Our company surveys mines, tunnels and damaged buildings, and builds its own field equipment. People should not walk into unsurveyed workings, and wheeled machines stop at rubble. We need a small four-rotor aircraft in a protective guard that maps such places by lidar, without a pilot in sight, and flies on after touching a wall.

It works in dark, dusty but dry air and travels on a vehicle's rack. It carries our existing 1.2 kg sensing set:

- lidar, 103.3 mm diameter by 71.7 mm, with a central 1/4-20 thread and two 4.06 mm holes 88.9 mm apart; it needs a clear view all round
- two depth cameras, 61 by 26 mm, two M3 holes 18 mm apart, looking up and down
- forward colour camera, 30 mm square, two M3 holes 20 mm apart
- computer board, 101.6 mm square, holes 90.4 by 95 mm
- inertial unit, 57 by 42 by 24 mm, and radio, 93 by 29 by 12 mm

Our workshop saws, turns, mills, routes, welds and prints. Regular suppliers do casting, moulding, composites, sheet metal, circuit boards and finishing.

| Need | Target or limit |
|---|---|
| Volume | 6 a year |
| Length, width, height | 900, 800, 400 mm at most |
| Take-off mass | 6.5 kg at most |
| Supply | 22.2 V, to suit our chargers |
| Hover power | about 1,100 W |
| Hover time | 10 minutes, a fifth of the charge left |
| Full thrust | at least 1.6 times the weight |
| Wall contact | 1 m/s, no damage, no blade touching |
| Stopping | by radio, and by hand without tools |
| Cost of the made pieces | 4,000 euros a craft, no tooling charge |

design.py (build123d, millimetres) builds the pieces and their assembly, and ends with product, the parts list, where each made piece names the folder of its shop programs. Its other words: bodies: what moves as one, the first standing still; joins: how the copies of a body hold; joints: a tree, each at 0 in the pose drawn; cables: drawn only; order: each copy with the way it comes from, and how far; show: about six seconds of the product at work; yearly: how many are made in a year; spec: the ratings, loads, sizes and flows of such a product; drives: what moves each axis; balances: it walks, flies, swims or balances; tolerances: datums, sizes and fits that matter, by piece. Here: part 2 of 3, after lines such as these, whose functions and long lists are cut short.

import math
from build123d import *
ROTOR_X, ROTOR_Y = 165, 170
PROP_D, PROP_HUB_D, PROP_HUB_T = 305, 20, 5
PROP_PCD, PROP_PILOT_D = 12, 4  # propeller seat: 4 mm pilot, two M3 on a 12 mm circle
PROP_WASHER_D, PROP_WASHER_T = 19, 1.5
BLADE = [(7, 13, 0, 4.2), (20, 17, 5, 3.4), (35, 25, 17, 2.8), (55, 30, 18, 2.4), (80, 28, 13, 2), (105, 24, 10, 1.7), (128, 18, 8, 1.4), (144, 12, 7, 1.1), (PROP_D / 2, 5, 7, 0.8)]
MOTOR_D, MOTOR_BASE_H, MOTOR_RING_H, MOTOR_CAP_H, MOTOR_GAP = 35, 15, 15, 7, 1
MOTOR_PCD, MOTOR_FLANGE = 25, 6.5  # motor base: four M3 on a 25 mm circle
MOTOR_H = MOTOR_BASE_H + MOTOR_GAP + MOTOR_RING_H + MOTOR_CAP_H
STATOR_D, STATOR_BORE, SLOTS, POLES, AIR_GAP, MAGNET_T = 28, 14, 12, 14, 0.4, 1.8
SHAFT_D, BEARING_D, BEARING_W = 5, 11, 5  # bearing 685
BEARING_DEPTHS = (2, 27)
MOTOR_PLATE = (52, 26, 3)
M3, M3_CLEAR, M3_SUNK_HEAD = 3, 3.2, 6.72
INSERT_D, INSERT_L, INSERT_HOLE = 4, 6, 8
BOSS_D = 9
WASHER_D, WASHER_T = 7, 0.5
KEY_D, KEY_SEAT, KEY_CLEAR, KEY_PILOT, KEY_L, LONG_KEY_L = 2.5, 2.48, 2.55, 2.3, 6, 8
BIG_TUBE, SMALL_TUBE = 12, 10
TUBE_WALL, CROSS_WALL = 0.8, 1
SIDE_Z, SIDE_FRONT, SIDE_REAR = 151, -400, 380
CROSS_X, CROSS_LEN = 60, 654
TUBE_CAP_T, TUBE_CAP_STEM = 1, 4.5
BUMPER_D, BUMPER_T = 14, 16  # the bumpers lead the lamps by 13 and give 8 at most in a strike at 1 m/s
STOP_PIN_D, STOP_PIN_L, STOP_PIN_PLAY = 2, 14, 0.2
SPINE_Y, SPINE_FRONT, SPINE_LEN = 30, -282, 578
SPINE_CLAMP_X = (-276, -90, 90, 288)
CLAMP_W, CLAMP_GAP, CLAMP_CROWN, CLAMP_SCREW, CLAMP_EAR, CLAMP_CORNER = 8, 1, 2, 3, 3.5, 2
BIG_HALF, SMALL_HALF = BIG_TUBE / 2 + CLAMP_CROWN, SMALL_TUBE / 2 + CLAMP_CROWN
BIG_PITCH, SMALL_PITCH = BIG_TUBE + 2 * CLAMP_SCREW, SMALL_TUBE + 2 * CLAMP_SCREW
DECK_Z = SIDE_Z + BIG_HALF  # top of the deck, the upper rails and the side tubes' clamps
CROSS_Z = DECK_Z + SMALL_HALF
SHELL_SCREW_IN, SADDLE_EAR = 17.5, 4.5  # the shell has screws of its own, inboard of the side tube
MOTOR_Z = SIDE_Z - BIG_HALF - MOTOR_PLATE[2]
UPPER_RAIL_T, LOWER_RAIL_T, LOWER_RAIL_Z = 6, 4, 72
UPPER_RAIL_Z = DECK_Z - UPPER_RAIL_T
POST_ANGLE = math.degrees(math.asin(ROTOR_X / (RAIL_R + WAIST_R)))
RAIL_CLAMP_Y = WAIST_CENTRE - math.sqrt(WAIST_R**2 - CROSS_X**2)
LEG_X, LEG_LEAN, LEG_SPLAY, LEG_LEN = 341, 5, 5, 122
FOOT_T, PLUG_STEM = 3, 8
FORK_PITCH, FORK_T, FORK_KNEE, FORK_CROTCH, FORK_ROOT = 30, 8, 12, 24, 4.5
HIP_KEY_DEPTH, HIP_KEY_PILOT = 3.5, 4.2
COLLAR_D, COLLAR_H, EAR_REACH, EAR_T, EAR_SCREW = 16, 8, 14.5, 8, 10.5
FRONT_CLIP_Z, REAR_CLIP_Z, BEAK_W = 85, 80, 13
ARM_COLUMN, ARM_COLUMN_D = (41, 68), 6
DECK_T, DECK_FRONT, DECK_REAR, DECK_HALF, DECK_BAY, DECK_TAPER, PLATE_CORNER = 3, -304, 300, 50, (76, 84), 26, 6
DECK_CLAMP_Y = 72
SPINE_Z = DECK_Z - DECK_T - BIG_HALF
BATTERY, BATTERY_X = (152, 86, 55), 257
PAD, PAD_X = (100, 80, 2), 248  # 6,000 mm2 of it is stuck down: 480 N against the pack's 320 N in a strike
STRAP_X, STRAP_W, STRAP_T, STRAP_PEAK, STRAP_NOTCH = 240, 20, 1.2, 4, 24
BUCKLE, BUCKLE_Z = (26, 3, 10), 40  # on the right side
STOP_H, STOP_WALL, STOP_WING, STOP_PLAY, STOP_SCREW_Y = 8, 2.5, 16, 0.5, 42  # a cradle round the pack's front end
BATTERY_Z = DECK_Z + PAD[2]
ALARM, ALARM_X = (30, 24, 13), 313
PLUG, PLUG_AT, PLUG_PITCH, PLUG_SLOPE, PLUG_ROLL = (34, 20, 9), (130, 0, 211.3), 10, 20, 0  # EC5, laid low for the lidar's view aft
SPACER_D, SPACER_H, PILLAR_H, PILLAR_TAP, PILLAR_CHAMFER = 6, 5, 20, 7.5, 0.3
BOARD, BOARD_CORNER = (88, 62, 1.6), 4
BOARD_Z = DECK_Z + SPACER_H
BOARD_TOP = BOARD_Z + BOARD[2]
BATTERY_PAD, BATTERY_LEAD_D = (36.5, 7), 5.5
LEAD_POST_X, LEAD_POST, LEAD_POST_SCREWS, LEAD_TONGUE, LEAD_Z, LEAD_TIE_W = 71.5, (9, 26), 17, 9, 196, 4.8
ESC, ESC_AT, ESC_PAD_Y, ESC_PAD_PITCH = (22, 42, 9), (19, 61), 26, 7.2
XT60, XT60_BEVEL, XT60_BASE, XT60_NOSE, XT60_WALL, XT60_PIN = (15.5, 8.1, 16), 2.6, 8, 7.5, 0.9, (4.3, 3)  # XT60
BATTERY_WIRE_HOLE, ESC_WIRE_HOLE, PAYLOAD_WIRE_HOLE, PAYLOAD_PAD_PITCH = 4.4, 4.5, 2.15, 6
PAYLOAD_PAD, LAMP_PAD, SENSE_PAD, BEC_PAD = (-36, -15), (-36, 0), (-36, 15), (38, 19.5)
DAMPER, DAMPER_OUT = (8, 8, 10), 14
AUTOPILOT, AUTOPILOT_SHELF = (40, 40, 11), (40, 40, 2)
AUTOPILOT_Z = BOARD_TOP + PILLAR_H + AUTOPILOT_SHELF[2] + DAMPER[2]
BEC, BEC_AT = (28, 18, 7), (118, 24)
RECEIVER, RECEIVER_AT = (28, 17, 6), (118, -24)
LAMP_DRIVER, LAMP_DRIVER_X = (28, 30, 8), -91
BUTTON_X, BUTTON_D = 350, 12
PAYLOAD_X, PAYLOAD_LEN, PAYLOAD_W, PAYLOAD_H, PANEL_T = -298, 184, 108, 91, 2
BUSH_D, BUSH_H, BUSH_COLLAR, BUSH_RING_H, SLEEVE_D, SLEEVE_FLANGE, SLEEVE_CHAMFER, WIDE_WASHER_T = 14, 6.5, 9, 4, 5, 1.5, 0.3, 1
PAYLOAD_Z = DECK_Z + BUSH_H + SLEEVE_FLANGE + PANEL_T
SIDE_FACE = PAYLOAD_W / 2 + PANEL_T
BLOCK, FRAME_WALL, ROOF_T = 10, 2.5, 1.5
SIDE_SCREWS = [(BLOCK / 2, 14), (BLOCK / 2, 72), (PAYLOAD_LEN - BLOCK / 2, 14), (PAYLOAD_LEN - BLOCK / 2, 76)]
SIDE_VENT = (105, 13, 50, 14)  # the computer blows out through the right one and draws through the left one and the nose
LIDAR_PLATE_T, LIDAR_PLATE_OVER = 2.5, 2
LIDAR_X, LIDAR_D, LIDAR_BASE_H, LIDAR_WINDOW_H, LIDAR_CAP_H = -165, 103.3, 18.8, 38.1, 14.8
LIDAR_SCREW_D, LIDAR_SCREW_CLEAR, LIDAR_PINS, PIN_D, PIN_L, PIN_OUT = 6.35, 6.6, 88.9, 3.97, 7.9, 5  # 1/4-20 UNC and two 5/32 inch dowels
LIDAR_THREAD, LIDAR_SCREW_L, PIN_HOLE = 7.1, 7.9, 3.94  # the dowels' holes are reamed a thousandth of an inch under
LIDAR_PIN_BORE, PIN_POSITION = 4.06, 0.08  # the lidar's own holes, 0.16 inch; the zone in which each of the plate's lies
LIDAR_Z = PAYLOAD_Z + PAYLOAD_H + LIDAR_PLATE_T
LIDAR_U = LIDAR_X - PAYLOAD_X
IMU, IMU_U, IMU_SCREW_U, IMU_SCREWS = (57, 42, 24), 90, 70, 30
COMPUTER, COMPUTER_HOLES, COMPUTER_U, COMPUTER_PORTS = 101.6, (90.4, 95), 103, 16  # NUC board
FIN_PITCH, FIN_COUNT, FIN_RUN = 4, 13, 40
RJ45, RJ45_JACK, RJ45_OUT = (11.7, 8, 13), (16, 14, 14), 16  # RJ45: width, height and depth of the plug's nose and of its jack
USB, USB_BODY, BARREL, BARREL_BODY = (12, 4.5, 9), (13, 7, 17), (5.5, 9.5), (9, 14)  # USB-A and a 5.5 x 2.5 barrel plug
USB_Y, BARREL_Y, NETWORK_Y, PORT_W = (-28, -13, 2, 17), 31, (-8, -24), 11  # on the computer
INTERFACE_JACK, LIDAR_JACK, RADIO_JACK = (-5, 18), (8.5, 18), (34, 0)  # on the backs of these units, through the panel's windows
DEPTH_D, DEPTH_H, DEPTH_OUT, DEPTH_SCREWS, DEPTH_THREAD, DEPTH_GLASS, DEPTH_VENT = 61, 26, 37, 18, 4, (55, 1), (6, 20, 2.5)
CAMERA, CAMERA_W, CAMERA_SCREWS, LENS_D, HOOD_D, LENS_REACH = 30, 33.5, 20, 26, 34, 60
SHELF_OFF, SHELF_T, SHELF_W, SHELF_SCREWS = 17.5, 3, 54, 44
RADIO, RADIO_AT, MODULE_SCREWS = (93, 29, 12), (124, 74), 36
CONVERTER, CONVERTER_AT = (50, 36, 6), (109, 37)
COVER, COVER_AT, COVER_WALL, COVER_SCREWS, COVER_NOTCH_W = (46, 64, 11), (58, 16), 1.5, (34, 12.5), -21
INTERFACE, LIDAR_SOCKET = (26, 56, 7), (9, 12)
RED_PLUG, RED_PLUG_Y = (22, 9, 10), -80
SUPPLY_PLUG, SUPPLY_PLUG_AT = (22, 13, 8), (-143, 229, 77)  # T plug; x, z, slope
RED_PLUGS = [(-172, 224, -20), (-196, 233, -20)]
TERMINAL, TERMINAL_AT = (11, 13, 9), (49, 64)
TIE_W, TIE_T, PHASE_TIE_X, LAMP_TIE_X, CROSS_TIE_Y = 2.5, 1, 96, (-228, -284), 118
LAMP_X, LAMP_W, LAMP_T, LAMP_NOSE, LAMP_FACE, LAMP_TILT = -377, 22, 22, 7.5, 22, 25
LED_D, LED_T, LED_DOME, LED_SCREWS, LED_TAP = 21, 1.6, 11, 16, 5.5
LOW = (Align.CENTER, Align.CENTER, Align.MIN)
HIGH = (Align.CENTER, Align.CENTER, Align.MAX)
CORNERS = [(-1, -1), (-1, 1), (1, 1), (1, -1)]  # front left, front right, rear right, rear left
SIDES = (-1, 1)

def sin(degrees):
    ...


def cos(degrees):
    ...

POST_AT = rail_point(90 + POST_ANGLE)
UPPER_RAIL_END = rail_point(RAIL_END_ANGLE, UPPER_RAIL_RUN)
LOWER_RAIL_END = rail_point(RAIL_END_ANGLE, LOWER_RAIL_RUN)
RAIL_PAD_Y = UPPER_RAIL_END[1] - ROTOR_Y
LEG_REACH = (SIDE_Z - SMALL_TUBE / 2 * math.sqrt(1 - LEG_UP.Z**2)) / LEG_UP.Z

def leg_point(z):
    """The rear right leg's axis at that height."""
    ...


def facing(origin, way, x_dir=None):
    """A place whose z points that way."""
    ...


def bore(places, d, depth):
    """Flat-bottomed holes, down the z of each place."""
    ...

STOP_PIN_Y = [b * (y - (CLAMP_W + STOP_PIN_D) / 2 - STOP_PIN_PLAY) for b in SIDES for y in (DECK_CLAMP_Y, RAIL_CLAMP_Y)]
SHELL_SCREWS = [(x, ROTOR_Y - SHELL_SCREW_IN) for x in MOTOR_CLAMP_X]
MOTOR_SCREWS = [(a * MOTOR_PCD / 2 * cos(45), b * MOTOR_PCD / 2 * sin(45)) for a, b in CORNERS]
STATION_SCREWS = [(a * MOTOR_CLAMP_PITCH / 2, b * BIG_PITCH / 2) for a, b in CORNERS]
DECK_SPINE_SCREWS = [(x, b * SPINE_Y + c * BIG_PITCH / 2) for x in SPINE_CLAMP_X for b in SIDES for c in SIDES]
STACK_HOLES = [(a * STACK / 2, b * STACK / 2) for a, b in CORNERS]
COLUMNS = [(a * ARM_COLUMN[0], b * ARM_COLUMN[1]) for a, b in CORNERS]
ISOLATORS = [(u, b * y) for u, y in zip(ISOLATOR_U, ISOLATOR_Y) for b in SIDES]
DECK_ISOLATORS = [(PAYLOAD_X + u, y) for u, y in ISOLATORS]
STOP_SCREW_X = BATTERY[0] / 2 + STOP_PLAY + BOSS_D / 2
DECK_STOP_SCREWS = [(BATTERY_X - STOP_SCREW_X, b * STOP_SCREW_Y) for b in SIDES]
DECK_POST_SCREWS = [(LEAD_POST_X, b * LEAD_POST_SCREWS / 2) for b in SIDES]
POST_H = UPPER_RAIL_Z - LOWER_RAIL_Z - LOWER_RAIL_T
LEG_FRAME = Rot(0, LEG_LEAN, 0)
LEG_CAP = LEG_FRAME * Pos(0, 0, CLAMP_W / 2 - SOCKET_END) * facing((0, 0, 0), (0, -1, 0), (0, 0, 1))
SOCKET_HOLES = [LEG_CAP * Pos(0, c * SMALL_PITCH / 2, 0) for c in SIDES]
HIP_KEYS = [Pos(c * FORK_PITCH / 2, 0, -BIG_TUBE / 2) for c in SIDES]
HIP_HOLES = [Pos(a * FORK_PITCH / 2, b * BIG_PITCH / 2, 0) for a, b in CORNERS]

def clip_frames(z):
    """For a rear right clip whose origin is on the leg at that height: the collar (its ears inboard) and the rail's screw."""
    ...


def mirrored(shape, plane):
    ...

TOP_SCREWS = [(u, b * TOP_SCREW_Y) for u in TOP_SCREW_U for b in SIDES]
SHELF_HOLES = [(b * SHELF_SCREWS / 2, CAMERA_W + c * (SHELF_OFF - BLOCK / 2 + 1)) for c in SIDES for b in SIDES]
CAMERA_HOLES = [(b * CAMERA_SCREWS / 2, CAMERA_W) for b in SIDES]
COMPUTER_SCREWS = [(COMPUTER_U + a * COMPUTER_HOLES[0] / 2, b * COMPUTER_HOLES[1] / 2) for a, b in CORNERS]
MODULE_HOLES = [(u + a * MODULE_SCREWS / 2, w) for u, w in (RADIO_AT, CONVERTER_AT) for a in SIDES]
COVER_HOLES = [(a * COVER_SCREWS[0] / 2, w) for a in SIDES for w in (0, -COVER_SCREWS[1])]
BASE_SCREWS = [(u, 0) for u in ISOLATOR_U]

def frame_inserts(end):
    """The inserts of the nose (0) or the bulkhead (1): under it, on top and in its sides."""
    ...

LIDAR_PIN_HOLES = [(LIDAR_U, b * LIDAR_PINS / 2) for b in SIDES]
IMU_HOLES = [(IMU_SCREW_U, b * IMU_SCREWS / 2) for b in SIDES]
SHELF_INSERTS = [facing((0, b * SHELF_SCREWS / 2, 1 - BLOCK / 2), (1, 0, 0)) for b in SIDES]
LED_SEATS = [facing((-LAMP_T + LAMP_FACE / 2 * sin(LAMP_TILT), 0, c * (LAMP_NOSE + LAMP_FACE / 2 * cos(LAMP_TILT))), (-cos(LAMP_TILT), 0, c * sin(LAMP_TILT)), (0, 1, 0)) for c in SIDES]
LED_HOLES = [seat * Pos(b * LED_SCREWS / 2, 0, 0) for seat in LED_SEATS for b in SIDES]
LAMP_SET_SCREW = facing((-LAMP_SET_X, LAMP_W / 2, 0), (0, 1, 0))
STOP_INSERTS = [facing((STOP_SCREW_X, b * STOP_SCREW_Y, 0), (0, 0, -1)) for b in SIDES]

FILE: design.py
def make_battery_stop():
    """A low wall round the pack's +x end, with a gusset under each corner; origin under the pack's centre."""
    end, side = BATTERY[0] / 2 + STOP_PLAY, BATTERY[1] / 2 + STOP_PLAY
    with BuildPart() as part:
        with BuildSketch():
            with Locations((end + STOP_WALL, 0)):
                Rectangle(STOP_WING + STOP_WALL, 2 * (side + STOP_WALL), align=(Align.MAX, Align.CENTER))
            with Locations(*[(STOP_SCREW_X, b * STOP_SCREW_Y) for b in SIDES]):
                Circle(BOSS_D / 2 - 0.3)
            Polygon((end - STOP_WING, -side), (end, STOP_WING - side), (end, side - STOP_WING), (end - STOP_WING, side), align=None, mode=Mode.SUBTRACT)
        extrude(amount=STOP_H)
        with BuildSketch(Plane.XY.offset(PAD[2])):
            Rectangle(2 * end, 2 * side)
        extrude(amount=STOP_H, mode=Mode.SUBTRACT)
        bore(STOP_INSERTS, INSERT_D, STOP_H)
    return part.part


LEAD_POST_INSERTS = [facing((0, b * LEAD_POST_SCREWS / 2, 0), (0, 0, -1)) for b in SIDES]
LEAD_SPAN, LEAD_REST = 2 * BATTERY_PAD[1] + BATTERY_LEAD_D, LEAD_Z - BATTERY_LEAD_D / 2 - DECK_Z


def make_lead_post():
    """The battery leads are tied to its tongue, so no pull on the plug reaches the power board"""
    thickness, width = LEAD_POST
    with BuildPart() as part:
        with BuildSketch(Plane.YZ):
            Polygon((-width / 2, 0), (width / 2, 0), (width / 2, BLOCK), (LEAD_SPAN / 2, LEAD_REST), (-LEAD_SPAN / 2, LEAD_REST), (-width / 2, BLOCK), align=None)
            with Locations((0, (BLOCK + LEAD_REST - BATTERY_LEAD_D) / 2)):
                RectangleRounded(2 * BATTERY_PAD[1], LEAD_REST - BATTERY_LEAD_D - BLOCK - 1, 3, mode=Mode.SUBTRACT)
        extrude(amount=thickness / 2, both=True)
        with BuildSketch(Plane.YZ):
            with Locations((0, LEAD_REST - BATTERY_LEAD_D / 2)):
                SlotOverall(LEAD_SPAN, BATTERY_LEAD_D)
        extrude(amount=-thickness / 2 - LEAD_TONGUE)
        bore(LEAD_POST_INSERTS, INSERT_D, INSERT_HOLE)
    return part.part


PROP_HOLES = [(c * PROP_PCD / 2, 0) for c in SIDES]


def make_propeller_washer():
    with BuildPart() as part:
        with BuildSketch():
            Circle(PROP_WASHER_D / 2)
            Circle(PROP_PILOT_D / 2 + 0.1, mode=Mode.SUBTRACT)
            with Locations(*PROP_HOLES):
                Circle(M3_CLEAR / 2, mode=Mode.SUBTRACT)
        extrude(amount=PROP_WASHER_T)
    return part.part


def make_battery_pad():
    with BuildPart() as part:
        with BuildSketch():
            RectangleRounded(*PAD[:2], 4)
        extrude(amount=PAD[2])
    return part.part


def make_power_board():
    with BuildPart() as part:
        with BuildSketch():
            RectangleRounded(*BOARD[:2], BOARD_CORNER)
            with Locations(*STACK_HOLES):
                Circle(M3_CLEAR / 2, mode=Mode.SUBTRACT)
            with Locations(*[(BATTERY_PAD[0], c * BATTERY_PAD[1]) for c in SIDES]):
                Circle(BATTERY_WIRE_HOLE / 2, mode=Mode.SUBTRACT)
            with Locations(*[(a * ESC_AT[0] + c * ESC_PAD_PITCH / 2, b * ESC_PAD_Y) for a, b in CORNERS for c in SIDES]):
                Circle(ESC_WIRE_HOLE / 2, mode=Mode.SUBTRACT)
            with Locations(*[(PAYLOAD_PAD[0], PAYLOAD_PAD[1] + c * PAYLOAD_PAD_PITCH / 2) for c in SIDES]):
                Circle(PAYLOAD_WIRE_HOLE / 2, mode=Mode.SUBTRACT)
        extrude(amount=BOARD[2])
    return part.part


# ======== Bought: motor and propeller. The motor's origin is its mounting face; it hangs toward -z
RING_TOP = -MOTOR_BASE_H - MOTOR_GAP
RING_BOTTOM = RING_TOP - MOTOR_RING_H


def make_motor_base():
    with BuildPart() as part:
        Cylinder(MOTOR_D / 2, MOTOR_BASE_H, align=HIGH)
        chamfer(part.edges().group_by(Axis.Z)[-1], 1.5)
        bore([Pos(0, 0, -MOTOR_FLANGE)], MOTOR_D - 3, MOTOR_BASE_H)
        with BuildSketch(Plane.XY.offset(-MOTOR_FLANGE - 1)):
            with PolarLocations(MOTOR_D / 2, 7, start_angle=180 / 7 * 2):
                Rectangle(6, 6)
        extrude(amount=-5, mode=Mode.SUBTRACT)
        Cylinder(STATOR_BORE / 2, BEARING_DEPTHS[1] + BEARING_W, align=HIGH)
        bore([Pos(0, 0, 0)], BEARING_D - 2, MOTOR_H)
        bore([Pos(0, 0, 0)], BEARING_D, BEARING_DEPTHS[0] + BEARING_W)
        bore([Pos(0, 0, -BEARING_DEPTHS[1])], BEARING_D, BEARING_W)
        bore([Pos(*p) for p in MOTOR_SCREWS], M3, MOTOR_FLANGE)
    return part.part


def make_motor_stator():
    """Laminated teeth with their shoes, and a coil on each"""
    with BuildPart() as part:
        with BuildSketch(Plane.XY.offset(RING_TOP)):
            Circle(STATOR_D / 2)
            Circle(STATOR_D / 2 - 1, mode=Mode.SUBTRACT)
            with PolarLocations(STATOR_D / 2, SLOTS, start_angle=180 / SLOTS):
                Rectangle(4, 1.6, mode=Mode.SUBTRACT)
            with PolarLocations(STATOR_D / 2 - 3.5, SLOTS):
                Rectangle(5.6, 2)
            Circle(STATOR_BORE / 2 + 1.2)
            Circle(STATOR_BORE / 2, mode=Mode.SUBTRACT)
        extrude(amount=-MOTOR_RING_H)
        with BuildSketch(Plane.XY.offset(RING_TOP + 2)):
            with PolarLocations(STATOR_D / 2 - 3.4, SLOTS):
                Rectangle(3.8, 4.2)
        extrude(amount=-MOTOR_RING_H - 4)
    return part.part


def make_motor_bearing():
    with BuildPart() as part:
        Cylinder(BEARING_D / 2, BEARING_W, align=HIGH)
        bore([Pos(0, 0, 0)], SHAFT_D + 0.04, BEARING_W)
    return part.part


def make_motor_magnet_ring():
    back = STATOR_D / 2 + AIR_GAP + MAGNET_T
    with BuildPart() as part:
        with BuildSketch(Plane.XY.offset(RING_TOP)):
            Circle(MOTOR_D / 2)
            Circle(back, mode=Mode.SUBTRACT)
            with PolarLocations(back - MAGNET_T / 2 + 0.1, POLES):
                Rectangle(MAGNET_T + 0.2, 5.2)
        extrude(amount=-MOTOR_RING_H)
    return part.part


def make_motor_bell():
    """The end cap with its shaft; thrust goes through the hub into the lower bearing, and a clip over the upper one keeps it on."""
    r, hub = MOTOR_D / 2, RING_BOTTOM - 1.05
    with BuildPart() as part:
        with BuildSketch(Plane.XZ):
            Polygon((0, -0.5), (0, -MOTOR_H - PROP_HUB_T), (PROP_PILOT_D / 2 - 0.02, -MOTOR_H - PROP_HUB_T), (PROP_PILOT_D / 2 - 0.02, -MOTOR_H), (r - 6, -MOTOR_H), (r, -MOTOR_H + 3.5), (r, RING_BOTTOM),
                    (r - 1.5, RING_BOTTOM), (r - 3, RING_BOTTOM - 2.5), (3.4, RING_BOTTOM - 2.5), (3.4, hub), (SHAFT_D / 2, hub), (SHAFT_D / 2, 0.05 - BEARING_DEPTHS[0]),
                    (3.4, 0.05 - BEARING_DEPTHS[0]), (3.4, -1.2), (SHAFT_D / 2, -1.2), (SHAFT_D / 2, -0.5), align=None)
        revolve(axis=Axis.Z)
        with Locations((0, 0, RING_BOTTOM - 2.5)):
            with PolarLocations(12.4, 6, start_angle=30):
                Cylinder(2, MOTOR_CAP_H, align=HIGH, mode=Mode.SUBTRACT)
        bore([facing((*p, -MOTOR_H), (0, 0, -1)) for p in PROP_HOLES], M3, MOTOR_CAP_H - 2.5)
    return part.part


def make_ccw_propeller():
    """Lifts when it turns anticlockwise, seen from above; the hub's top is z = 0."""
    with BuildPart() as blade:
        for r, chord, angle, thickness in BLADE:
            with BuildSketch(Plane.YZ.offset(r)):
                with Locations((0, -PROP_HUB_T / 2)):
                    Ellipse(chord / 2, thickness / 2, rotation=angle)
        loft()
    with BuildPart() as part:
        Cylinder(PROP_HUB_D / 2, PROP_HUB_T, align=HIGH)
        with PolarLocations(0, 2):
            add(blade.part)
        bore([Pos(0, 0, 0)], PROP_PILOT_D, PROP_HUB_T)
        bore([Pos(*p) for p in PROP_HOLES], M3_CLEAR, PROP_HUB_T)
    return part.part


def make_cw_propeller():
    return mirrored(make_ccw_propeller(), Plane.XZ)


# ======== Bought: lidar, a sealed unit
def make_lidar_base():
    with BuildPart() as part:
        Cylinder(LIDAR_D / 2, LIDAR_BASE_H, align=LOW)
        chamfer(part.edges().group_by(Axis.Z)[0], 1)
        bore([Pos(0, 0, LIDAR_BASE_H)], LIDAR_D - 8, 8)
        Cylinder(8, LIDAR_BASE_H + 24, align=LOW)
        Cylinder(12, LIDAR_BASE_H - 4, align=LOW)
        with Locations(facing((LIDAR_D / 2 - 2, 0, 8), (1, 0, 0))):
            Cone(5.5, 4, 14, align=LOW)
        bore([Rot(180, 0, 0)], LIDAR_SCREW_D, LIDAR_THREAD)
        bore([facing((0, b * LIDAR_PINS / 2, 0), (0, 0, -1)) for b in SIDES], LIDAR_PIN_BORE, 5.6)
    return part.part


def make_lidar_window():
    with BuildPart() as part:
        Cylinder(LIDAR_D / 2 - 1, LIDAR_WINDOW_H, align=LOW)
        bore([Pos(0, 0, LIDAR_WINDOW_H)], LIDAR_D - 7, LIDAR_WINDOW_H)
    return part.part


def make_lidar_cap():
    with BuildPart() as part:
        Cylinder(LIDAR_D / 2, LIDAR_CAP_H, align=LOW)
        fillet(part.edges().group_by(Axis.Z)[-1], 2)
        bore([Rot(180, 0, 0)], LIDAR_D - 7, LIDAR_CAP_H - 2.5)
    return part.part


def make_lidar_head():
    """The spinning lens frame with its two lenses, on the base's shaft"""
    with BuildPart() as part:
        Cylinder(44, 3, align=LOW)
        Box(50, 66, 46, align=LOW)
        with Locations(*[facing((-25, b * 17, 23), (-1, 0, 0)) for b in SIDES]):
            Cylinder(14, 6, align=LOW)
        bore([Rot(180, 0, 0)], 16.06, 28.1)
    return part.part


# ======== Bought: sensors, electronics and supply
def module(size, corner=2.0):
    with BuildPart() as part:
        with BuildSketch():
            RectangleRounded(*size[:2], corner)
        extrude(amount=size[2])
        chamfer(part.edges().group_by(Axis.Z)[-1], 0.8)
    return part.part


def under(points):
    return [facing((*p, 0), (0, 0, -1)) for p in points]


DEPTH_HOLES = [(0, b * DEPTH_SCREWS / 2) for b in SIDES]
UNIT_HOLES = [(a * MODULE_SCREWS / 2, 0) for a in SIDES]
CAMERA_BACK_HOLES = [(0, b * CAMERA_SCREWS / 2) for b in SIDES]
IMU_TOP_HOLES = [(IMU_SCREW_U - IMU_U, y) for _, y in IMU_HOLES]
UNIT_THREAD = 5.5
STATUS_D, STATUS_DEPTH, STATUS_SEAT = 4, 2.5, facing((-9, -CAMERA / 2, CAMERA / 2), (0, -1, 0))


def make_depth_camera():
    with BuildPart() as part:
        Cylinder(DEPTH_D / 2, DEPTH_H, align=LOW)
        fillet(part.edges().group_by(Axis.Z)[0], 6)
        fillet(part.edges().group_by(Axis.Z)[-1], 1.5)
        bore([Pos(0, 0, DEPTH_H)], DEPTH_GLASS[0], DEPTH_GLASS[1])
        bore([Rot(0, 0, a) * facing((DEPTH_D / 2 + 1, 0, 19), (1, 0, 0)) for a in (-70, -58, 58, 70)], 4, 3)
        with Locations(Rot(0, 0, -75) * Pos(DEPTH_D / 2, 0, DEPTH_H / 2 - 1)):
            Box(*DEPTH_VENT, mode=Mode.SUBTRACT)
        bore(under(DEPTH_HOLES), M3, DEPTH_THREAD)
    return part.part


def make_depth_camera_glass():
    with BuildPart() as part:
        Cylinder(DEPTH_GLASS[0] / 2, DEPTH_GLASS[1], align=HIGH)
    return part.part


def make_status_light():
    with BuildPart() as part:
        Cylinder(STATUS_D / 2, 2 * STATUS_DEPTH)
        fillet(part.edges().group_by(Axis.Z)[-1], 1.5)
    return part.part


def make_colour_camera():
    with BuildPart() as part:
        add(module((CAMERA, CAMERA, CAMERA), 3))
        with BuildSketch(Plane.XZ):
            with BuildLine():
                Polyline((0, LENS_REACH), (0, CAMERA), (LENS_D / 2, CAMERA), (LENS_D / 2, 42), (HOOD_D / 2, 45), (HOOD_D / 2, 53), (HOOD_D / 2 - 2, 53))
                RadiusArc((HOOD_D / 2 - 2, 53), (0, LENS_REACH), -20)
            make_face()
        revolve(axis=Axis.Z)
        bore(under(CAMERA_BACK_HOLES), M3, UNIT_THREAD + 1)
        bore([STATUS_SEAT], STATUS_D, STATUS_DEPTH)
    return part.part


def make_inertial_unit():
    with BuildPart() as part:
        add(module(IMU, 3))
        bore(under(IMU_TOP_HOLES), M3, UNIT_THREAD + 1)
    return part.part


def port(a, y):
    """A socket's mouth at the computer's front (-1) or rear (1)."""
    return facing((a * COMPUTER / 2, y, PORT_W), (a, 0, 0), (0, 1, 0))


def jack(at, out):
    """A socket's mouth that stands out from a unit's back."""
    return facing((*at, -out), (0, 0, -1), (1, 0, 0))


USB_PORTS, BARREL_PORT, NETWORK_PORTS = [port(-1, y) for y in USB_Y], port(-1, BARREL_Y), [port(1, y) for y in NETWORK_Y]
INTERFACE_PORT, RADIO_PORT = jack(INTERFACE_JACK, RJ45_JACK[2]), jack(RADIO_JACK, RJ45_JACK[2] - RADIO[2] / 2)


def socket(places, size):
    with Locations(*places):
        Box(*size, align=HIGH, mode=Mode.SUBTRACT)


def make_computer():
    """The board with its blower, fin stack, drive and two rows of sockets; the fins end at the right panel's vent"""
    with BuildPart() as part:
        Box(COMPUTER, COMPUTER, BOARD[2], align=LOW)
        with Locations(*[(a * (COMPUTER / 2 - 8), 0) for a in SIDES]):
            Box(16, 76, BOARD[2] + COMPUTER_PORTS, align=LOW)
        with Locations((0, -6)):
            Cylinder(31, 15, align=LOW)
        with Locations((SIDE_VENT[0] - COMPUTER_U, (COMPUTER - FIN_RUN) / 2)):
            Box(SIDE_VENT[2], FIN_RUN, 3, align=LOW)
            with GridLocations(FIN_PITCH, 0, FIN_COUNT, 1):
                Box(1, FIN_RUN, 14, align=LOW)
        bore([Pos(0, -6, 15)], 36, 8)
        with Locations((0, -6)):
            Cylinder(9, 14, align=LOW)
        Box(80, 22, 4, align=HIGH)
        bore([Pos(u - COMPUTER_U, y, BOARD[2]) for u, y in COMPUTER_SCREWS], M3_CLEAR, BOARD[2])
        socket(USB_PORTS, USB)
        socket(NETWORK_PORTS, RJ45)
        bore([BARREL_PORT], *BARREL)
    return part.part


def make_network_plug():
    with BuildPart() as part:
        Box(*RJ45, align=HIGH)
        with BuildSketch():
            Rectangle(*RJ45[:2])
        extrude(amount=RJ45_OUT, taper=4)
    return part.part


def make_usb_plug():
    with BuildPart() as part:
        add(module(USB_BODY))
        Box(*USB, align=HIGH)
    return part.part


def make_barrel_plug():
    with BuildPart() as part:
        Cylinder(BARREL_BODY[0] / 2, BARREL_BODY[1], align=LOW)
        Cylinder(BARREL[0] / 2, BARREL[1], align=HIGH)
    return part.part


def make_radio():
    with BuildPart() as part:
        add(module(RADIO))
        with Locations(*[facing((RADIO[0] / 2, c * 10, RADIO[2] / 2), (1, 0, 0)) for c in SIDES]):
            Cylinder(3.5, 22, align=LOW)
        with Locations(RADIO_PORT):
            Box(*RJ45_JACK, align=HIGH)
        socket([RADIO_PORT], RJ45)
        bore(under(UNIT_HOLES), M3, UNIT_THREAD)
    return part.part


def make_converter():
    """An open board on a heat spreader, with its choke, capacitors and a terminal block at each end."""
    length, width, base = CONVERTER
    with BuildPart() as part:
        Box(length, width, base, align=LOW)
        with Locations(*[(a * (length / 2 - 4), 0) for a in SIDES]):
            Box(8, width - 6, base + 9, align=LOW)
        with Locations((0, 6)):
            Box(13, 13, base + 7, align=LOW)
        with Locations((-12, 10), (12, 10), (-11, -9), (0, -10), (11, -9)):
            Cylinder(3.5, base + 9, align=LOW)
        bore(under(UNIT_HOLES), M3, UNIT_THREAD)
    return part.part


def make_lidar_interface():
    """Its Ethernet jack and the socket of the lidar's cable reach through the panel."""
    with BuildPart() as part:
        add(module(INTERFACE))
        with Locations(INTERFACE_PORT):
            Box(*RJ45_JACK[:2], RJ45_JACK[2] + 1, align=HIGH)
        socket([INTERFACE_PORT], RJ45)
        with Locations(LIDAR_JACK):
            Cylinder(LIDAR_SOCKET[0] / 2, LIDAR_SOCKET[1], align=HIGH)
    return part.part


def xt60_outline(inset):
    """Keyed by two bevels on the minus side."""
    with BuildSketch() as outline:
        Rectangle(XT60[0] - 2 * inset, XT60[1] - 2 * inset)
        chamfer(outline.vertices().group_by(Axis.X)[0], XT60_BEVEL - inset / 2)
    return outline.sketch


def make_drive_socket():
    with BuildPart() as part:
        extrude(xt60_outline(0), amount=XT60_BASE)
        extrude(xt60_outline(XT60_WALL), amount=XT60_BASE + XT60_NOSE)
        with GridLocations(ESC_PAD_PITCH, 0, 2, 1):
            Cylinder(XT60_PIN[0] / 2, XT60_PIN[1], align=HIGH)
    return part.part


def make_drive_plug():
    with BuildPart() as part:
        extrude(xt60_outline(0), amount=XT60[2])
        extrude(xt60_outline(XT60_WALL), amount=XT60_NOSE, mode=Mode.SUBTRACT)
    return part.part


def make_autopilot_damper():
    with BuildPart() as part:
        Box(*DAMPER, align=LOW)
    return part.part


def make_autopilot():
    with BuildPart() as part:
        Box(*AUTOPILOT[:2], BOARD[2], align=LOW)
        for size in ((AUTOPILOT[0], 22), (22, AUTOPILOT[1])):
            Box(*size, AUTOPILOT[2], align=LOW)
        bore([Pos(*p, BOARD[2]) for p in STACK_HOLES], M3_CLEAR, BOARD[2])
    return part.part


def make_speed_controller():
    with BuildPart() as part:
        add(module(ESC))
        with Locations((0, 4, ESC[2])):
            with GridLocations(3.6, 0, 5, 1):
                Box(1.2, 26, 3, align=LOW)
    return part.part


def make_autopilot_supply():
    return module(BEC)


def make_receiver():
    with BuildPart() as part:
        add(module(RECEIVER))
        with Locations(*[facing((RECEIVER[0] / 2 - 1, y, RECEIVER[2] / 2), (cos(turn), -sin(turn), 0)) for y, turn in ((4, 0), (-4, 25))]):
            Cylinder(0.6, 32, align=LOW)  # aerials
    return part.part


def make_terminal():
    return module(TERMINAL, 1)


def make_lamp_driver():
    return module(LAMP_DRIVER)


def make_arming_button():
    with BuildPart() as part:
        Cylinder(BUTTON_D / 2 + 1.5, 2, align=LOW)
        Cylinder(BUTTON_D / 2 - 1.5, 4, align=LOW)
        Cylinder(BUTTON_D / 2, 12, align=HIGH)
    return part.part


def make_button_nut():
    with BuildPart() as part:
        with BuildSketch():
            RegularPolygon(7.5, 6, major_radius=False)
            Circle(BUTTON_D / 2, mode=Mode.SUBTRACT)
        extrude(amount=2.5)
    return part.part


def make_led():
    with BuildPart() as part:
        Cylinder(LED_D / 2, LED_T, align=LOW)
        with Locations((0, 0, LED_T)):
            Cylinder(LED_DOME / 2, 7, align=LOW)
        fillet(part.edges().group_by(Axis.Z)[-1], LED_DOME / 2 - 0.5)
        bore([Pos(b * LED_SCREWS / 2, 0, LED_T) for b in SIDES], 2.7, LED_T)
    return part.part


def make_battery():
    with BuildPart() as part:
        Box(*BATTERY, align=LOW)
        fillet(part.edges(), 3)
    return part.part


def make_strap():
    """Round the pack and the deck, 295 long, then back through its buckle for 100; the balance lead passes under its peak."""
    y, below, top = BATTERY[1] / 2, -PAD[2] - DECK_T, BATTERY[2]
    half = [(y, below), (y, top - 1.8), (y - 2.2, top), (4, top + STRAP_PEAK)]
    with BuildPart() as part:
        with BuildSketch(Plane.YZ):
            inside = Polygon(*half, *[(-a, b) for a, b in reversed(half)], align=None, mode=Mode.PRIVATE)
            offset(inside, STRAP_T, kind=Kind.ARC)
            add(inside, mode=Mode.SUBTRACT)
        extrude(amount=STRAP_W / 2, both=True)
        with Locations((0, y + STRAP_T / 2, BUCKLE_Z)):
            Box(*BUCKLE, align=(Align.CENTER, Align.MIN, Align.CENTER))
    return part.part


def make_cell_alarm():
    with BuildPart() as part:
        add(module(ALARM))
        with Locations((-ALARM[0] / 2, 0, 4)):
            Box(22, 18, 6, align=LOW)
    return part.part


def make_battery_plug():
    """A mated EC5 pair along x: two barrels and the web between them."""
    with BuildPart() as part:
        with BuildSketch(Plane.YZ):
            with GridLocations(PLUG_PITCH + 1, 0, 2, 1):
                Circle(PLUG[2] / 2)
            Rectangle(PLUG_PITCH, PLUG[2] / 2)
        extrude(amount=PLUG[0] / 2, both=True)
        with BuildSketch(Plane.YZ.offset(-PLUG[0] / 2), Plane.YZ.offset(PLUG[0] / 2 - 5)):
            SlotOverall(PLUG[1] + 0.6, PLUG[2] + 0.6)
        extrude(amount=5)
    return part.part


def make_red_plug():
    with BuildPart() as part:
        Box(*RED_PLUG)
        fillet(part.edges().filter_by(Axis.X), 2)
        with Locations((-3, 0, 0)):
            Box(8, RED_PLUG[1] + 1, RED_PLUG[2] + 1)
    return part.part


def make_supply_plug():
    """A mated pair with grip ribs; its crossed blades fit none of the 12 V plugs."""
    with BuildPart() as part:
        Box(*SUPPLY_PLUG)
        fillet(part.edges().filter_by(Axis.X), 1)
        with GridLocations(3, 0, 6, 1):
            Box(1.5, SUPPLY_PLUG[1] + 1, SUPPLY_PLUG[2] + 1)
    return part.part


def ring(d, hole, height):
    with BuildPart() as part:
        Cylinder(d / 2, height, align=LOW)
        bore([Pos(0, 0, height)], hole, height)
    return part.part


def make_payload_isolator():
    """As fitted, a tenth shorter than free; its collar lines the deck's hole."""
    with BuildPart() as part:
        Cylinder(BUSH_D / 2, BUSH_H, align=LOW)
        Cylinder(BUSH_COLLAR / 2, DECK_T, align=HIGH)
        bore([Pos(0, 0, BUSH_H)], SLEEVE_D, BUSH_H + DECK_T)
    return part.part


def make_lead_tie():
    with BuildPart() as part:
        with BuildSketch(Plane.YZ):
            RectangleRounded(LEAD_SPAN + 2 * TIE_T, 2 * (BATTERY_LEAD_D + TIE_T), BATTERY_LEAD_D / 2 + TIE_T)
            RectangleRounded(LEAD_SPAN, 2 * BATTERY_LEAD_D, BATTERY_LEAD_D / 2, mode=Mode.SUBTRACT)
        extrude(amount=LEAD_TIE_W / 2, both=True)
        with Locations((0, 0, -BATTERY_LEAD_D - TIE_T / 2)):
            Box(LEAD_TIE_W + 2, 6, 5, align=HIGH)
    return part.part


def tie(d, reach, bundle):
    """A cable tie round a tube along x and the wires that lie on its -y side."""
    with BuildPart() as part:
        for grow, mode in ((TIE_T, Mode.ADD), (0, Mode.SUBTRACT)):
            big, small = d / 2 + grow, bundle / 2 + grow
            lean = math.degrees(math.asin((big - small) / reach))
            with BuildSketch(Plane.YZ):
                Circle(big)
                with Locations((-reach, 0)):
                    Circle(small)
                a, b = (-big * sin(lean), big * cos(lean)), (-reach - small * sin(lean), small * cos(lean))
                Polygon(a, b, (b[0], -b[1]), (a[0], -a[1]), align=None)
            extrude(amount=TIE_W / 2, both=True, mode=mode)
        with Locations((0, 0, d / 2 + TIE_T / 2)):
            Box(TIE_W + 2, 4, 3.5, align=LOW)
    return part.part


def tube_plug(d, head, stem=PLUG_STEM):
    """Its ribs are 0.5 over the tube's bore when free; a plain stem as fitted"""
    with BuildPart() as part:
        Cylinder(d / 2, head, align=HIGH)
        Cylinder(d / 2 - TUBE_WALL + 0.02, stem, align=LOW)
    return part.part


def make_bumper():
    with BuildPart() as part:
        add(tube_plug(BIG_TUBE, TUBE_CAP_T))
        Cone(BIG_TUBE / 2, BUMPER_D / 2, BUMPER_T, align=HIGH)
        fillet(part.edges().group_by(Axis.Z)[0], 2)
    return part.part


# ======== Bought: fasteners
def screw(d, length, head_d, head_h, key, button):
    with BuildPart() as part:
        if button:
            with BuildSketch(Plane.XZ):
                with BuildLine():
                    Polyline((0.2 * head_d, head_h), (0, head_h), (0, 0), (head_d / 2, 0), (head_d / 2, 0.25))
                    RadiusArc((head_d / 2, 0.25), (0.2 * head_d, head_h), -0.55 * head_d)
                make_face()
            revolve(axis=Axis.Z)
        else:
            Cylinder(head_d / 2, head_h, align=LOW)
        Cylinder(d / 2, length, align=HIGH)
        with BuildSketch(Plane.XY.offset(head_h)):
            RegularPolygon(key / 2, 6, major_radius=False)
        extrude(amount=-0.6 * head_h, mode=Mode.SUBTRACT)
    return part.part


def button_screw(length):
    return screw(M3, length, 5.7, 1.65, 1.9, button=True)


def cap_screw(length):
    return screw(M3, length, 5.5, 3, 2.5, button=False)


def sunk_screw(length):
    with BuildPart() as part:
        Cone(M3 / 2, M3_SUNK_HEAD / 2, (M3_SUNK_HEAD - M3) / 2, align=HIGH)
        Cylinder(M3 / 2, length, align=HIGH)
        with BuildSketch():
            RegularPolygon(1, 6, major_radius=False)
        extrude(amount=-1.2, mode=Mode.SUBTRACT)
    return part.part


def make_set_screw():
    with BuildPart() as part:
        Cylinder(2, (LAMP_W - BIG_TUBE) / 2, align=HIGH)
        with BuildSketch():
            RegularPolygon(1, 6, major_radius=False)
        extrude(amount=-2, mode=Mode.SUBTRACT)
    return part.part


def make_nut():
    with BuildPart() as part:
        with BuildSketch():
            RegularPolygon(5.5 / 2, 6, major_radius=False)
            Circle(M3 / 2, mode=Mode.SUBTRACT)
        extrude(amount=2.4)
    return part.part


def make_insert():
    with BuildPart() as part:
        Cylinder(INSERT_D / 2, INSERT_L, align=HIGH)
        bore([Pos(0, 0, 0)], M3, INSERT_L)
    return part.part


def make_stop_pin():
    with BuildPart() as part:
        Cylinder(STOP_PIN_D / 2, STOP_PIN_L)
        chamfer(part.edges().filter_by(GeomType.CIRCLE), 0.2)
        Cylinder(STOP_PIN_D / 2 - 0.4, STOP_PIN_L, mode=Mode.SUBTRACT)
    return part.part


def dowel(d, length):
    with BuildPart() as part:
        Cylinder(d / 2, length, align=LOW)
        chamfer(part.edges().filter_by(GeomType.CIRCLE), d / 10)
    return part.part


# ======== Where each copy stands
PLACES, PLACE_OF = {}, {}
UP, DOWN = (0, 0, 1), (0, 0, -1)
FLIP, QUARTER = Rot(180, 0, 0), Rot(0, 0, 90)


def put(name, places):
    """Sets copies of a piece at these places and gives their names."""
    names = []
    for place in places:
        PLACES.setdefault(name, []).append(place)
        names.append(f"{name}-{len(PLACES[name])}")
        PLACE_OF[names[-1]] = place
    return names


def turned(side):
    return Rot(0, 0, 0 if side > 0 else 180)


def steps(copies, travel, way=UP):
    """Steps of assembly for copies that each come from that way in their own frame."""
    by_way = {}
    for copy in copies:
        place = PLACE_OF[copy]
        by_way.setdefault(tuple(round(v, 5) + 0.0 for v in (place * Pos(way)).position - place.position), []).append(copy)
    return [{"put": some, "from": list(direction), "travel": travel} for direction, some in by_way.items()]


def step(copies, way, travel):
    return {"put": copies, "from": list(way), "travel": travel}


# Deck, spine and cross tubes
DECK_UNDER = DECK_Z - DECK_T
deck = put("Deck", [Pos(0, 0, DECK_UNDER)])
spine_seats = [Pos(x, b * SPINE_Y, SPINE_Z) for x in SPINE_CLAMP_X for b in SIDES]
spine_tubes = put("Spine tube", [facing((SPINE_FRONT, b * SPINE_Y, SPINE_Z), (1, 0, 0)) for b in SIDES])
spine_uppers, spine_lowers = put("Big clamp", spine_seats), put("Big clamp", [p * FLIP for p in spine_seats])
spine_screws = put("Sunk screw M3x25", [Pos(*p, DECK_Z) for p in DECK_SPINE_SCREWS])
spine_nuts = put("Nut", [Pos(*p, SPINE_Z - BIG_HALF) * FLIP for p in DECK_SPINE_SCREWS])
cross_tubes = put("Cross tube", [facing((a * CROSS_X, -CROSS_LEN / 2, CROSS_Z), (0, 1, 0), UP) for a in SIDES])
stop_pins = [put("Stop pin", [Pos(a * CROSS_X, y, CROSS_Z + 0.5) for y in STOP_PIN_Y]) for a in SIDES]


def cross_clamps(y, under_z, screw_name):
    """Four clamps that hold the cross tubes down on a plate: lower halves, upper halves, screws from below, nuts."""
    seats = [Pos(a * CROSS_X, b * y, CROSS_Z) * QUARTER for a, b in CORNERS]
    holes = [p * Pos(0, c * SMALL_PITCH / 2, 0) for p in seats for c in SIDES]
    return (put("Small clamp", [p * FLIP for p in seats]), put("Small clamp", seats),
            put(screw_name, [p * Pos(0, 0, under_z - CROSS_Z) * FLIP for p in holes]), put("Nut", [p * Pos(0, 0, SMALL_HALF) for p in holes]))


deck_lowers, deck_uppers, deck_screws, deck_nuts = cross_clamps(DECK_CLAMP_Y, DECK_UNDER, "Cap screw M3x20")

# Side tubes
side_tubes = [put(name, [facing((SIDE_FRONT, b * ROTOR_Y, SIDE_Z), (1, 0, 0), UP)])[0] for b, name in zip(SIDES, ("Mirrored side tube", "Side tube"))]

tube_caps = put("Tube cap", [PLACE_OF[copy] * end for copy in spine_tubes for end in (Pos(), Pos(0, 0, SPINE_LEN) * FLIP)])
bumpers = put("Bumper", [PLACE_OF[copy] * end for end in (Pos(), Pos(0, 0, SIDE_REAR - SIDE_FRONT) * FLIP) for copy in side_tubes])
crossings = [Pos(a * CROSS_X, b * ROTOR_Y, SIDE_Z) for a, b in CORNERS]
cross_blocks = put("Cross block", crossings)
block_keys = put("Crossing pin", [p * Pos(0, 0, (BIG_TUBE / 2 + CROSS_Z - SIDE_Z - SMALL_TUBE / 2 - LONG_KEY_L) / 2) for p in crossings])
block_uppers = put("Small clamp", [p * Pos(0, 0, CROSS_Z - SIDE_Z) * QUARTER for p in crossings])
block_lowers = put("Big clamp", [p * FLIP for p in crossings])
block_top_screws = put("Cap screw M3x14", [PLACE_OF[n] * Pos(0, c * SMALL_PITCH / 2, SMALL_HALF) for n in block_uppers for c in SIDES])
block_under_screws = put("Cap screw M3x14", [PLACE_OF[n] * Pos(0, c * BIG_PITCH / 2, BIG_HALF) for n in block_lowers for c in SIDES])

# Legs
hips = [Pos(a * LEG_X, b * ROTOR_Y, SIDE_Z) * Rot(b * LEG_SPLAY, 0, 0) * turned(a) for a, b in CORNERS]
leg_brackets = put("Leg bracket", hips)
hip_keys = [put("Locating pin", [p * key * Pos(0, 0, -HIP_KEY_DEPTH) for key in HIP_KEYS]) for p in hips]
hip_uppers = put("Big clamp", [p * Pos(c * FORK_PITCH / 2, 0, 0) for p in hips for c in SIDES])
hip_screws = put("Cap screw M3x14", [p * hole * Pos(0, 0, BIG_HALF) for p in hips for hole in HIP_HOLES])
ankles = [p * LEG_FRAME * Pos(0, 0, FOOT_T - LEG_REACH) for p in hips]
legs, feet = put("Leg", ankles), put("Foot", ankles)
leg_caps = put("Leg clamp", [p * LEG_CAP for p in hips])
socket_screws = put("Cap screw M3x14", [p * hole * Pos(0, 0, SMALL_HALF) for p in hips for hole in SOCKET_HOLES])

# Guard
upper_rails = put("Upper rail", [Pos(0, 0, DECK_Z) * turned(b) * Rot(0, 180, 0) for b in SIDES])
lower_rails = put("Lower rail", [Pos(0, 0, LOWER_RAIL_Z + LOWER_RAIL_T) * turned(b) * Rot(0, 180, 0) for b in SIDES])
rail_seats = [Pos(a * UPPER_RAIL_END[0], b * ROTOR_Y, SIDE_Z) * turned(b) for a, b in CORNERS]
rail_clamps = put("Rail clamp", rail_seats)
rail_keys, rail_uppers = put("Locating pin", [p * Pos(0, 0, -BIG_HALF) for p in rail_seats]), put("Big clamp", rail_seats)
rail_holes = [p * Pos(0, c * BIG_PITCH / 2, 0) for p in rail_seats for c in SIDES]
rail_clamp_screws, rail_clamp_nuts = put("Cap screw M3x20", [p * Pos(0, 0, BIG_HALF) for p in rail_holes]), put("Nut", [p * Pos(0, 0, -BIG_HALF) * FLIP for p in rail_holes])
rail_end_screws = put("Button screw M3x12", [p * Pos(0, RAIL_PAD_Y, DECK_Z - SIDE_Z) for p in rail_seats])
waist_lowers, waist_uppers, waist_screws, waist_nuts = cross_clamps(RAIL_CLAMP_Y, UPPER_RAIL_Z, "Button screw M3x25")
post_feet = [facing((a * POST_AT[0], b * POST_AT[1], LOWER_RAIL_Z + LOWER_RAIL_T), UP, (b * cos(POST_ANGLE), a * sin(POST_ANGLE), 0)) for a, b in CORNERS]
posts = put("Guard post", post_feet)
post_top_screws = put("Button screw M3x12", [p * Pos(0, 0, POST_H + UPPER_RAIL_T) for p in post_feet])
clips, clip_bolts = [], []
for (a, b), name in zip(CORNERS, ("Front left clip", "Front right clip", "Rear right clip", "Rear left clip")):
    centre = leg_point(REAR_CLIP_Z if a > 0 else FRONT_CLIP_Z)
    clips += put(name, [Pos(a * centre.X, b * centre.Y, centre.Z) * turned(a)])
    collar = Plane(clip_frames(centre.Z)[0])
    at, across = centre + collar.x_dir * EAR_SCREW, collar.y_dir
    clip_bolts.append(facing((a * at.X, b * at.Y, at.Z), (a * across.X, b * across.Y, across.Z)))
clip_screws = put("Cap screw M3x12", [p * Pos(0, 0, EAR_T / 2) for p in clip_bolts])
clip_nuts = put("Nut", [p * Pos(0, 0, -EAR_T / 2) * FLIP for p in clip_bolts])
clip_inserts = put("Insert", [Pos(a * LOWER_RAIL_END[0], b * LOWER_RAIL_END[1], LOWER_RAIL_Z + LOWER_RAIL_T) * FLIP for a, b in CORNERS])
rail_washers = put("Washer", [Pos(a * x, b * y, LOWER_RAIL_Z) * FLIP for x, y in (POST_AT, LOWER_RAIL_END) for a, b in CORNERS])
lower_rail_screws = put("Button screw M3x10", [PLACE_OF[washer] * Pos(0, 0, WASHER_T) for washer in rail_washers])

# Arms and rotors
arms = [put("Arm" if a * b > 0 else "Mirrored arm", [Pos(0, 0, DECK_Z) * turned(a)])[0] for a, b in CORNERS]
motor_seats = [Pos(a * ROTOR_X, b * ROTOR_Y, MOTOR_Z) * turned(-a) for a, b in CORNERS]
arm_inserts = [put("Insert", [Pos(a * x, b * y, DECK_Z) * FLIP for x, y in (*SHELL_SCREWS, ARM_COLUMN)]) for a, b in CORNERS]
column_washers = put("Washer", [Pos(*p, DECK_UNDER) * FLIP for p in COLUMNS])
column_screws = put("Button screw M3x10", [PLACE_OF[washer] * Pos(0, 0, WASHER_T) for washer in column_washers])
station_seats = [Pos(a * x, b * ROTOR_Y, SIDE_Z) * turned(b) for a, b in CORNERS for x, _ in SHELL_SCREWS]
saddles, station_lowers = put("Motor saddle", station_seats), put("Big clamp", [p * FLIP for p in station_seats])
station_screws = put("Button screw M3x16", [seat * Pos(*p) * FLIP for seat in motor_seats for p in STATION_SCREWS])
saddle_keys = put("Locating pin", [p * Pos(0, 0, BIG_HALF) * FLIP for p in station_seats])
shell_washers = put("Washer", [p * Pos(0, -SHELL_SCREW_IN, CLAMP_GAP / 2) * FLIP for p in station_seats])
shell_screws = put("Button screw M3x14", [PLACE_OF[washer] * Pos(0, 0, WASHER_T) for washer in shell_washers])
motor_plates = put("Motor plate", motor_seats)
motor_screws = [put("Button screw M3x8", [seat * Pos(*p, MOTOR_PLATE[2]) for p in MOTOR_SCREWS]) for seat in motor_seats]
motor_bases, stators = put("Motor base", motor_seats), put("Motor stator", motor_seats)
motor_bearings = [put("Motor bearing", [seat * Pos(0, 0, -depth) for depth in BEARING_DEPTHS]) for seat in motor_seats]
rotor_seats = [seat * Rot(0, 0, -25 * a * b) for seat, (a, b) in zip(motor_seats, CORNERS)]
magnet_rings, bells = put("Motor magnet ring", rotor_seats), put("Motor bell", rotor_seats)
propellers = [put("CW propeller" if a * b > 0 else "CCW propeller", [seat * Pos(0, 0, -MOTOR_H)])[0] for seat, (a, b) in zip(rotor_seats, CORNERS)]
washer_seats = [seat * Pos(0, 0, -MOTOR_H - PROP_HUB_T) * FLIP for seat in rotor_seats]
propeller_washers = put("Propeller washer", washer_seats)
propeller_screws = [put("Button screw M3x10", [seat * Pos(*p, PROP_WASHER_T) for p in PROP_HOLES]) for seat in washer_seats]

# Centre electronics
stack_screws = put("Button screw M3x16", [Pos(*p, DECK_UNDER) * FLIP for p in STACK_HOLES])
board_spacers = put("Spacer", [Pos(*p, DECK_Z) for p in STACK_HOLES])
power_board = put("Power board", [Pos(0, 0, BOARD_Z)])
pillars = put("Pillar", [Pos(*p, BOARD_TOP) for p in STACK_HOLES])
drive_sockets = put("Drive socket", [Pos(a * ESC_AT[0], b * ESC_PAD_Y, BOARD_TOP) * turned(a) for a, b in CORNERS])
drive_plugs = put("Drive plug", [PLACE_OF[copy] * Pos(0, 0, XT60_BASE) for copy in drive_sockets])
autopilot_shelf = put("Autopilot shelf", [Pos(0, 0, BOARD_TOP + PILLAR_H)])
autopilot_screws = put("Button screw M3x8", [Pos(*p, AUTOPILOT_Z - DAMPER[2]) for p in STACK_HOLES])
autopilot_dampers = put("Autopilot damper", [Rot(0, 0, 90 * k) * Pos(DAMPER_OUT, 0, AUTOPILOT_Z - DAMPER[2]) for k in range(4)])
autopilot = put("Autopilot", [Pos(0, 0, AUTOPILOT_Z)])
lead_post = put("Lead post", [Pos(LEAD_POST_X, 0, DECK_Z)])
lead_post_inserts = put("Insert", [PLACE_OF[lead_post[0]] * p for p in LEAD_POST_INSERTS])
lead_tie = put("Lead tie", [Pos(LEAD_POST_X - (LEAD_POST[0] + LEAD_TONGUE) / 2, 0, DECK_Z + LEAD_REST)])
battery_stop = put("Battery stop", [Pos(BATTERY_X, 0, DECK_Z) * turned(-1)])
stop_inserts = put("Insert", [PLACE_OF[battery_stop[0]] * p for p in STOP_INSERTS])
stop_screws = put("Button screw M3x8", [Pos(*p, DECK_UNDER) * FLIP for p in DECK_STOP_SCREWS + DECK_POST_SCREWS])
taped = (put("Speed controller", [Pos(a * ESC_AT[0], b * ESC_AT[1], DECK_Z) * turned(b) for a, b in CORNERS]) + put("Autopilot supply", [Pos(*BEC_AT, DECK_Z)])
         + put("Receiver", [Pos(*RECEIVER_AT, DECK_Z)]) + put("Lamp driver", [Pos(LAMP_DRIVER_X, 0, DECK_Z)]) + put("Battery pad", [Pos(PAD_X, 0, DECK_Z)]))
button, button_nut = put("Arming button", [Pos(BUTTON_X, 0, DECK_Z)]), put("Button nut", [Pos(BUTTON_X, 0, DECK_UNDER) * FLIP])

# Payload
PAYLOAD = Pos(PAYLOAD_X, 0, PAYLOAD_Z)
LEFT_FACE, RIGHT_FACE = (PAYLOAD * facing((0, b * SIDE_FACE, 0), (0, b, 0), (1, 0, 0)) for b in SIDES)
nose, bulkhead = put("Nose", [PAYLOAD]), put("Bulkhead", [PAYLOAD])
nose_inserts, bulkhead_inserts = (put("Insert", [PAYLOAD * p for p in frame_inserts(end)]) for end in (0, 1))
payload_base = put("Payload base", [PAYLOAD * Pos(0, 0, -PANEL_T)])
base_screws = put("Button screw M3x8", [PAYLOAD * Pos(*p, -PANEL_T) * FLIP for p in BASE_SCREWS])
isolators = put("Payload isolator", [Pos(*p, DECK_Z) for p in DECK_ISOLATORS])
sleeves = put("Isolator sleeve", [PAYLOAD * Pos(*p, -PANEL_T) * FLIP for p in ISOLATORS])
isolator_rings = put("Isolator ring", [Pos(*p, DECK_UNDER) * FLIP for p in DECK_ISOLATORS])
isolator_washers = put("Wide washer", [PLACE_OF[copy] * Pos(0, 0, BUSH_RING_H) for copy in isolator_rings])
isolator_screws = put("Button screw M3x25", [PLACE_OF[copy] * Pos(0, 0, WIDE_WASHER_T) for copy in isolator_washers])
computer_spacers = put("Spacer", [PAYLOAD * Pos(*p) for p in COMPUTER_SCREWS])
computer = put("Computer", [PAYLOAD * Pos(COMPUTER_U, 0, SPACER_H)])
computer_screws = put("Cap screw M3x12", [PAYLOAD * Pos(*p, SPACER_H + BOARD[2]) for p in COMPUTER_SCREWS])
computer_nuts = put("Nut", [PAYLOAD * Pos(*p, -PANEL_T) * FLIP for p in COMPUTER_SCREWS])
shelf_seats = [PAYLOAD * Pos(0, 0, CAMERA_W + SHELF_OFF), PAYLOAD * Pos(0, 0, CAMERA_W - SHELF_OFF) * FLIP]
shelves = put("Camera shelf", shelf_seats)
shelf_inserts = [put("Insert", [seat * p for p in SHELF_INSERTS]) for seat in shelf_seats]
depth_cameras = put("Depth camera", [seat * Pos(-DEPTH_OUT, 0, SHELF_T) for seat in shelf_seats])
depth_glasses = put("Depth camera glass", [PLACE_OF[camera] * Pos(0, 0, DEPTH_H) for camera in depth_cameras])
depth_screws = [put("Button screw M3x6", [seat * Pos(-DEPTH_OUT, y, 0) * FLIP for _, y in DEPTH_HOLES]) for seat in shelf_seats]
colour_camera = put("Colour camera", [PAYLOAD * facing((0, 0, CAMERA_W), (-1, 0, 0), UP)])
colour_camera += put("Status light", [PLACE_OF[colour_camera[0]] * STATUS_SEAT])
nose_screws = put("Button screw M3x8", [PAYLOAD * facing((FRAME_WALL, y, w), (1, 0, 0)) for y, w in SHELF_HOLES + CAMERA_HOLES])
panels = put("Side panel", [LEFT_FACE * Pos(0, 0, -PANEL_T), PAYLOAD * facing((0, SIDE_FACE, 0), (0, -1, 0), (1, 0, 0))])
panel_screws = put("Button screw M3x8", [PAYLOAD * facing((u, b * SIDE_FACE, w), (0, b, 0)) for b in SIDES for u, w in SIDE_SCREWS])
radio = put("Radio", [LEFT_FACE * Pos(*RADIO_AT)])
converters = put("Converter 12 V", [LEFT_FACE * Pos(*CONVERTER_AT)]) + put("Converter 19 V", [RIGHT_FACE * Pos(CONVERTER_AT[0], -CONVERTER_AT[1])])
left_screws = put("Button screw M3x6", [LEFT_FACE * Pos(u, w, -PANEL_T) * FLIP for u, w in MODULE_HOLES])
right_screws = put("Button screw M3x6", [RIGHT_FACE * Pos(u, -w, -PANEL_T) * FLIP for u, w in MODULE_HOLES[2:]])
interface, terminal = put("Lidar interface", [LEFT_FACE * Pos(*COVER_AT)]), put("Terminal", [LEFT_FACE * Pos(*TERMINAL_AT)])
cover = put("Interface cover", [LEFT_FACE * Pos(*COVER_AT)])
cover_screws = put("Button screw M3x16", [PLACE_OF[cover[0]] * Pos(*p, COVER[2]) for p in COVER_HOLES])
cover_nuts = put("Nut", [PLACE_OF[cover[0]] * Pos(*p, -PANEL_T) * FLIP for p in COVER_HOLES])
PAYLOAD_TOP = PAYLOAD * Pos(0, 0, PAYLOAD_H)
lidar_plate = put("Lidar plate", [PAYLOAD_TOP])
dowels = put("Dowel", [PAYLOAD_TOP * Pos(*p, LIDAR_PLATE_T + PIN_OUT - PIN_L) for p in LIDAR_PIN_HOLES])
top_screws = put("Button screw M3x8", [PAYLOAD_TOP * Pos(*p, LIDAR_PLATE_T) for p in TOP_SCREWS])
inertial_unit = put("Inertial unit", [PAYLOAD_TOP * Pos(IMU_U, 0, 0) * FLIP])
inertial_screws = put("Button screw M3x8", [PAYLOAD_TOP * Pos(*p, LIDAR_PLATE_T) for p in IMU_HOLES])
lidar = [put(name, [Pos(LIDAR_X, 0, LIDAR_Z + z)])[0] for name, z in (
    ("Lidar base", 0), ("Lidar window", LIDAR_BASE_H), ("Lidar cap", LIDAR_BASE_H + LIDAR_WINDOW_H), ("Lidar head", LIDAR_BASE_H - 3.95))]
lidar_screw = put("Lidar screw", [PAYLOAD_TOP * Pos(LIDAR_U, 0, 0) * FLIP])
supply_plug, red_plugs = (put(name, [Pos(x, RED_PLUG_Y, z) * Rot(0, -slope, 0) for x, z, slope in at]) for name, at in (("Supply plug", [SUPPLY_PLUG_AT]), ("Red plug", RED_PLUGS)))
usb_plugs, barrel_plug = put("USB plug", [PLACE_OF[computer[0]] * p for p in USB_PORTS]), put("Barrel plug", [PLACE_OF[computer[0]] * BARREL_PORT])
network_plugs = put("Network plug", [*[PLACE_OF[computer[0]] * p for p in NETWORK_PORTS], PLACE_OF[interface[0]] * INTERFACE_PORT, PLACE_OF[radio[0]] * RADIO_PORT])

# Lamps and battery
lamp_seats = [Pos(LAMP_X, b * ROTOR_Y, SIDE_Z) for b in SIDES]
lamp_bodies = put("Lamp body", lamp_seats)
set_screws = put("Set screw", [p * LAMP_SET_SCREW for p in lamp_seats])
leds = put("LED lamp", [p * seat for p in lamp_seats for seat in LED_SEATS])
led_screws = put("Cap screw M2.5x6", [p * hole * Pos(0, 0, LED_T) for p in lamp_seats for hole in LED_HOLES])
BATTERY_TOP = BATTERY_Z + BATTERY[2]
battery, strap = put("Battery", [Pos(BATTERY_X, 0, BATTERY_Z)]), put("Battery strap", [Pos(STRAP_X, 0, BATTERY_Z)])
cell_alarm = put("Cell alarm", [Pos(ALARM_X, 0, BATTERY_TOP)])
PLUG_PLACE = Pos(*PLUG_AT) * Rot(0, -PLUG_SLOPE, 0) * Rot(PLUG_ROLL, 0, 0)
phase_ties = put("Phase tie", [Pos(a * PHASE_TIE_X, b * ROTOR_Y, SIDE_Z) * turned(b) for a, b in CORNERS])
lamp_ties = put("Lamp tie", [Pos(x, b * ROTOR_Y, SIDE_Z) * turned(b) for x in LAMP_TIE_X for b in SIDES])
cross_ties = put("Cross tie", [Pos(a * CROSS_X, b * CROSS_TIE_Y, CROSS_Z) * Rot(0, 0, -90 * a) for a, b in CORNERS])
battery_plug = put("Battery plug", [PLUG_PLACE])
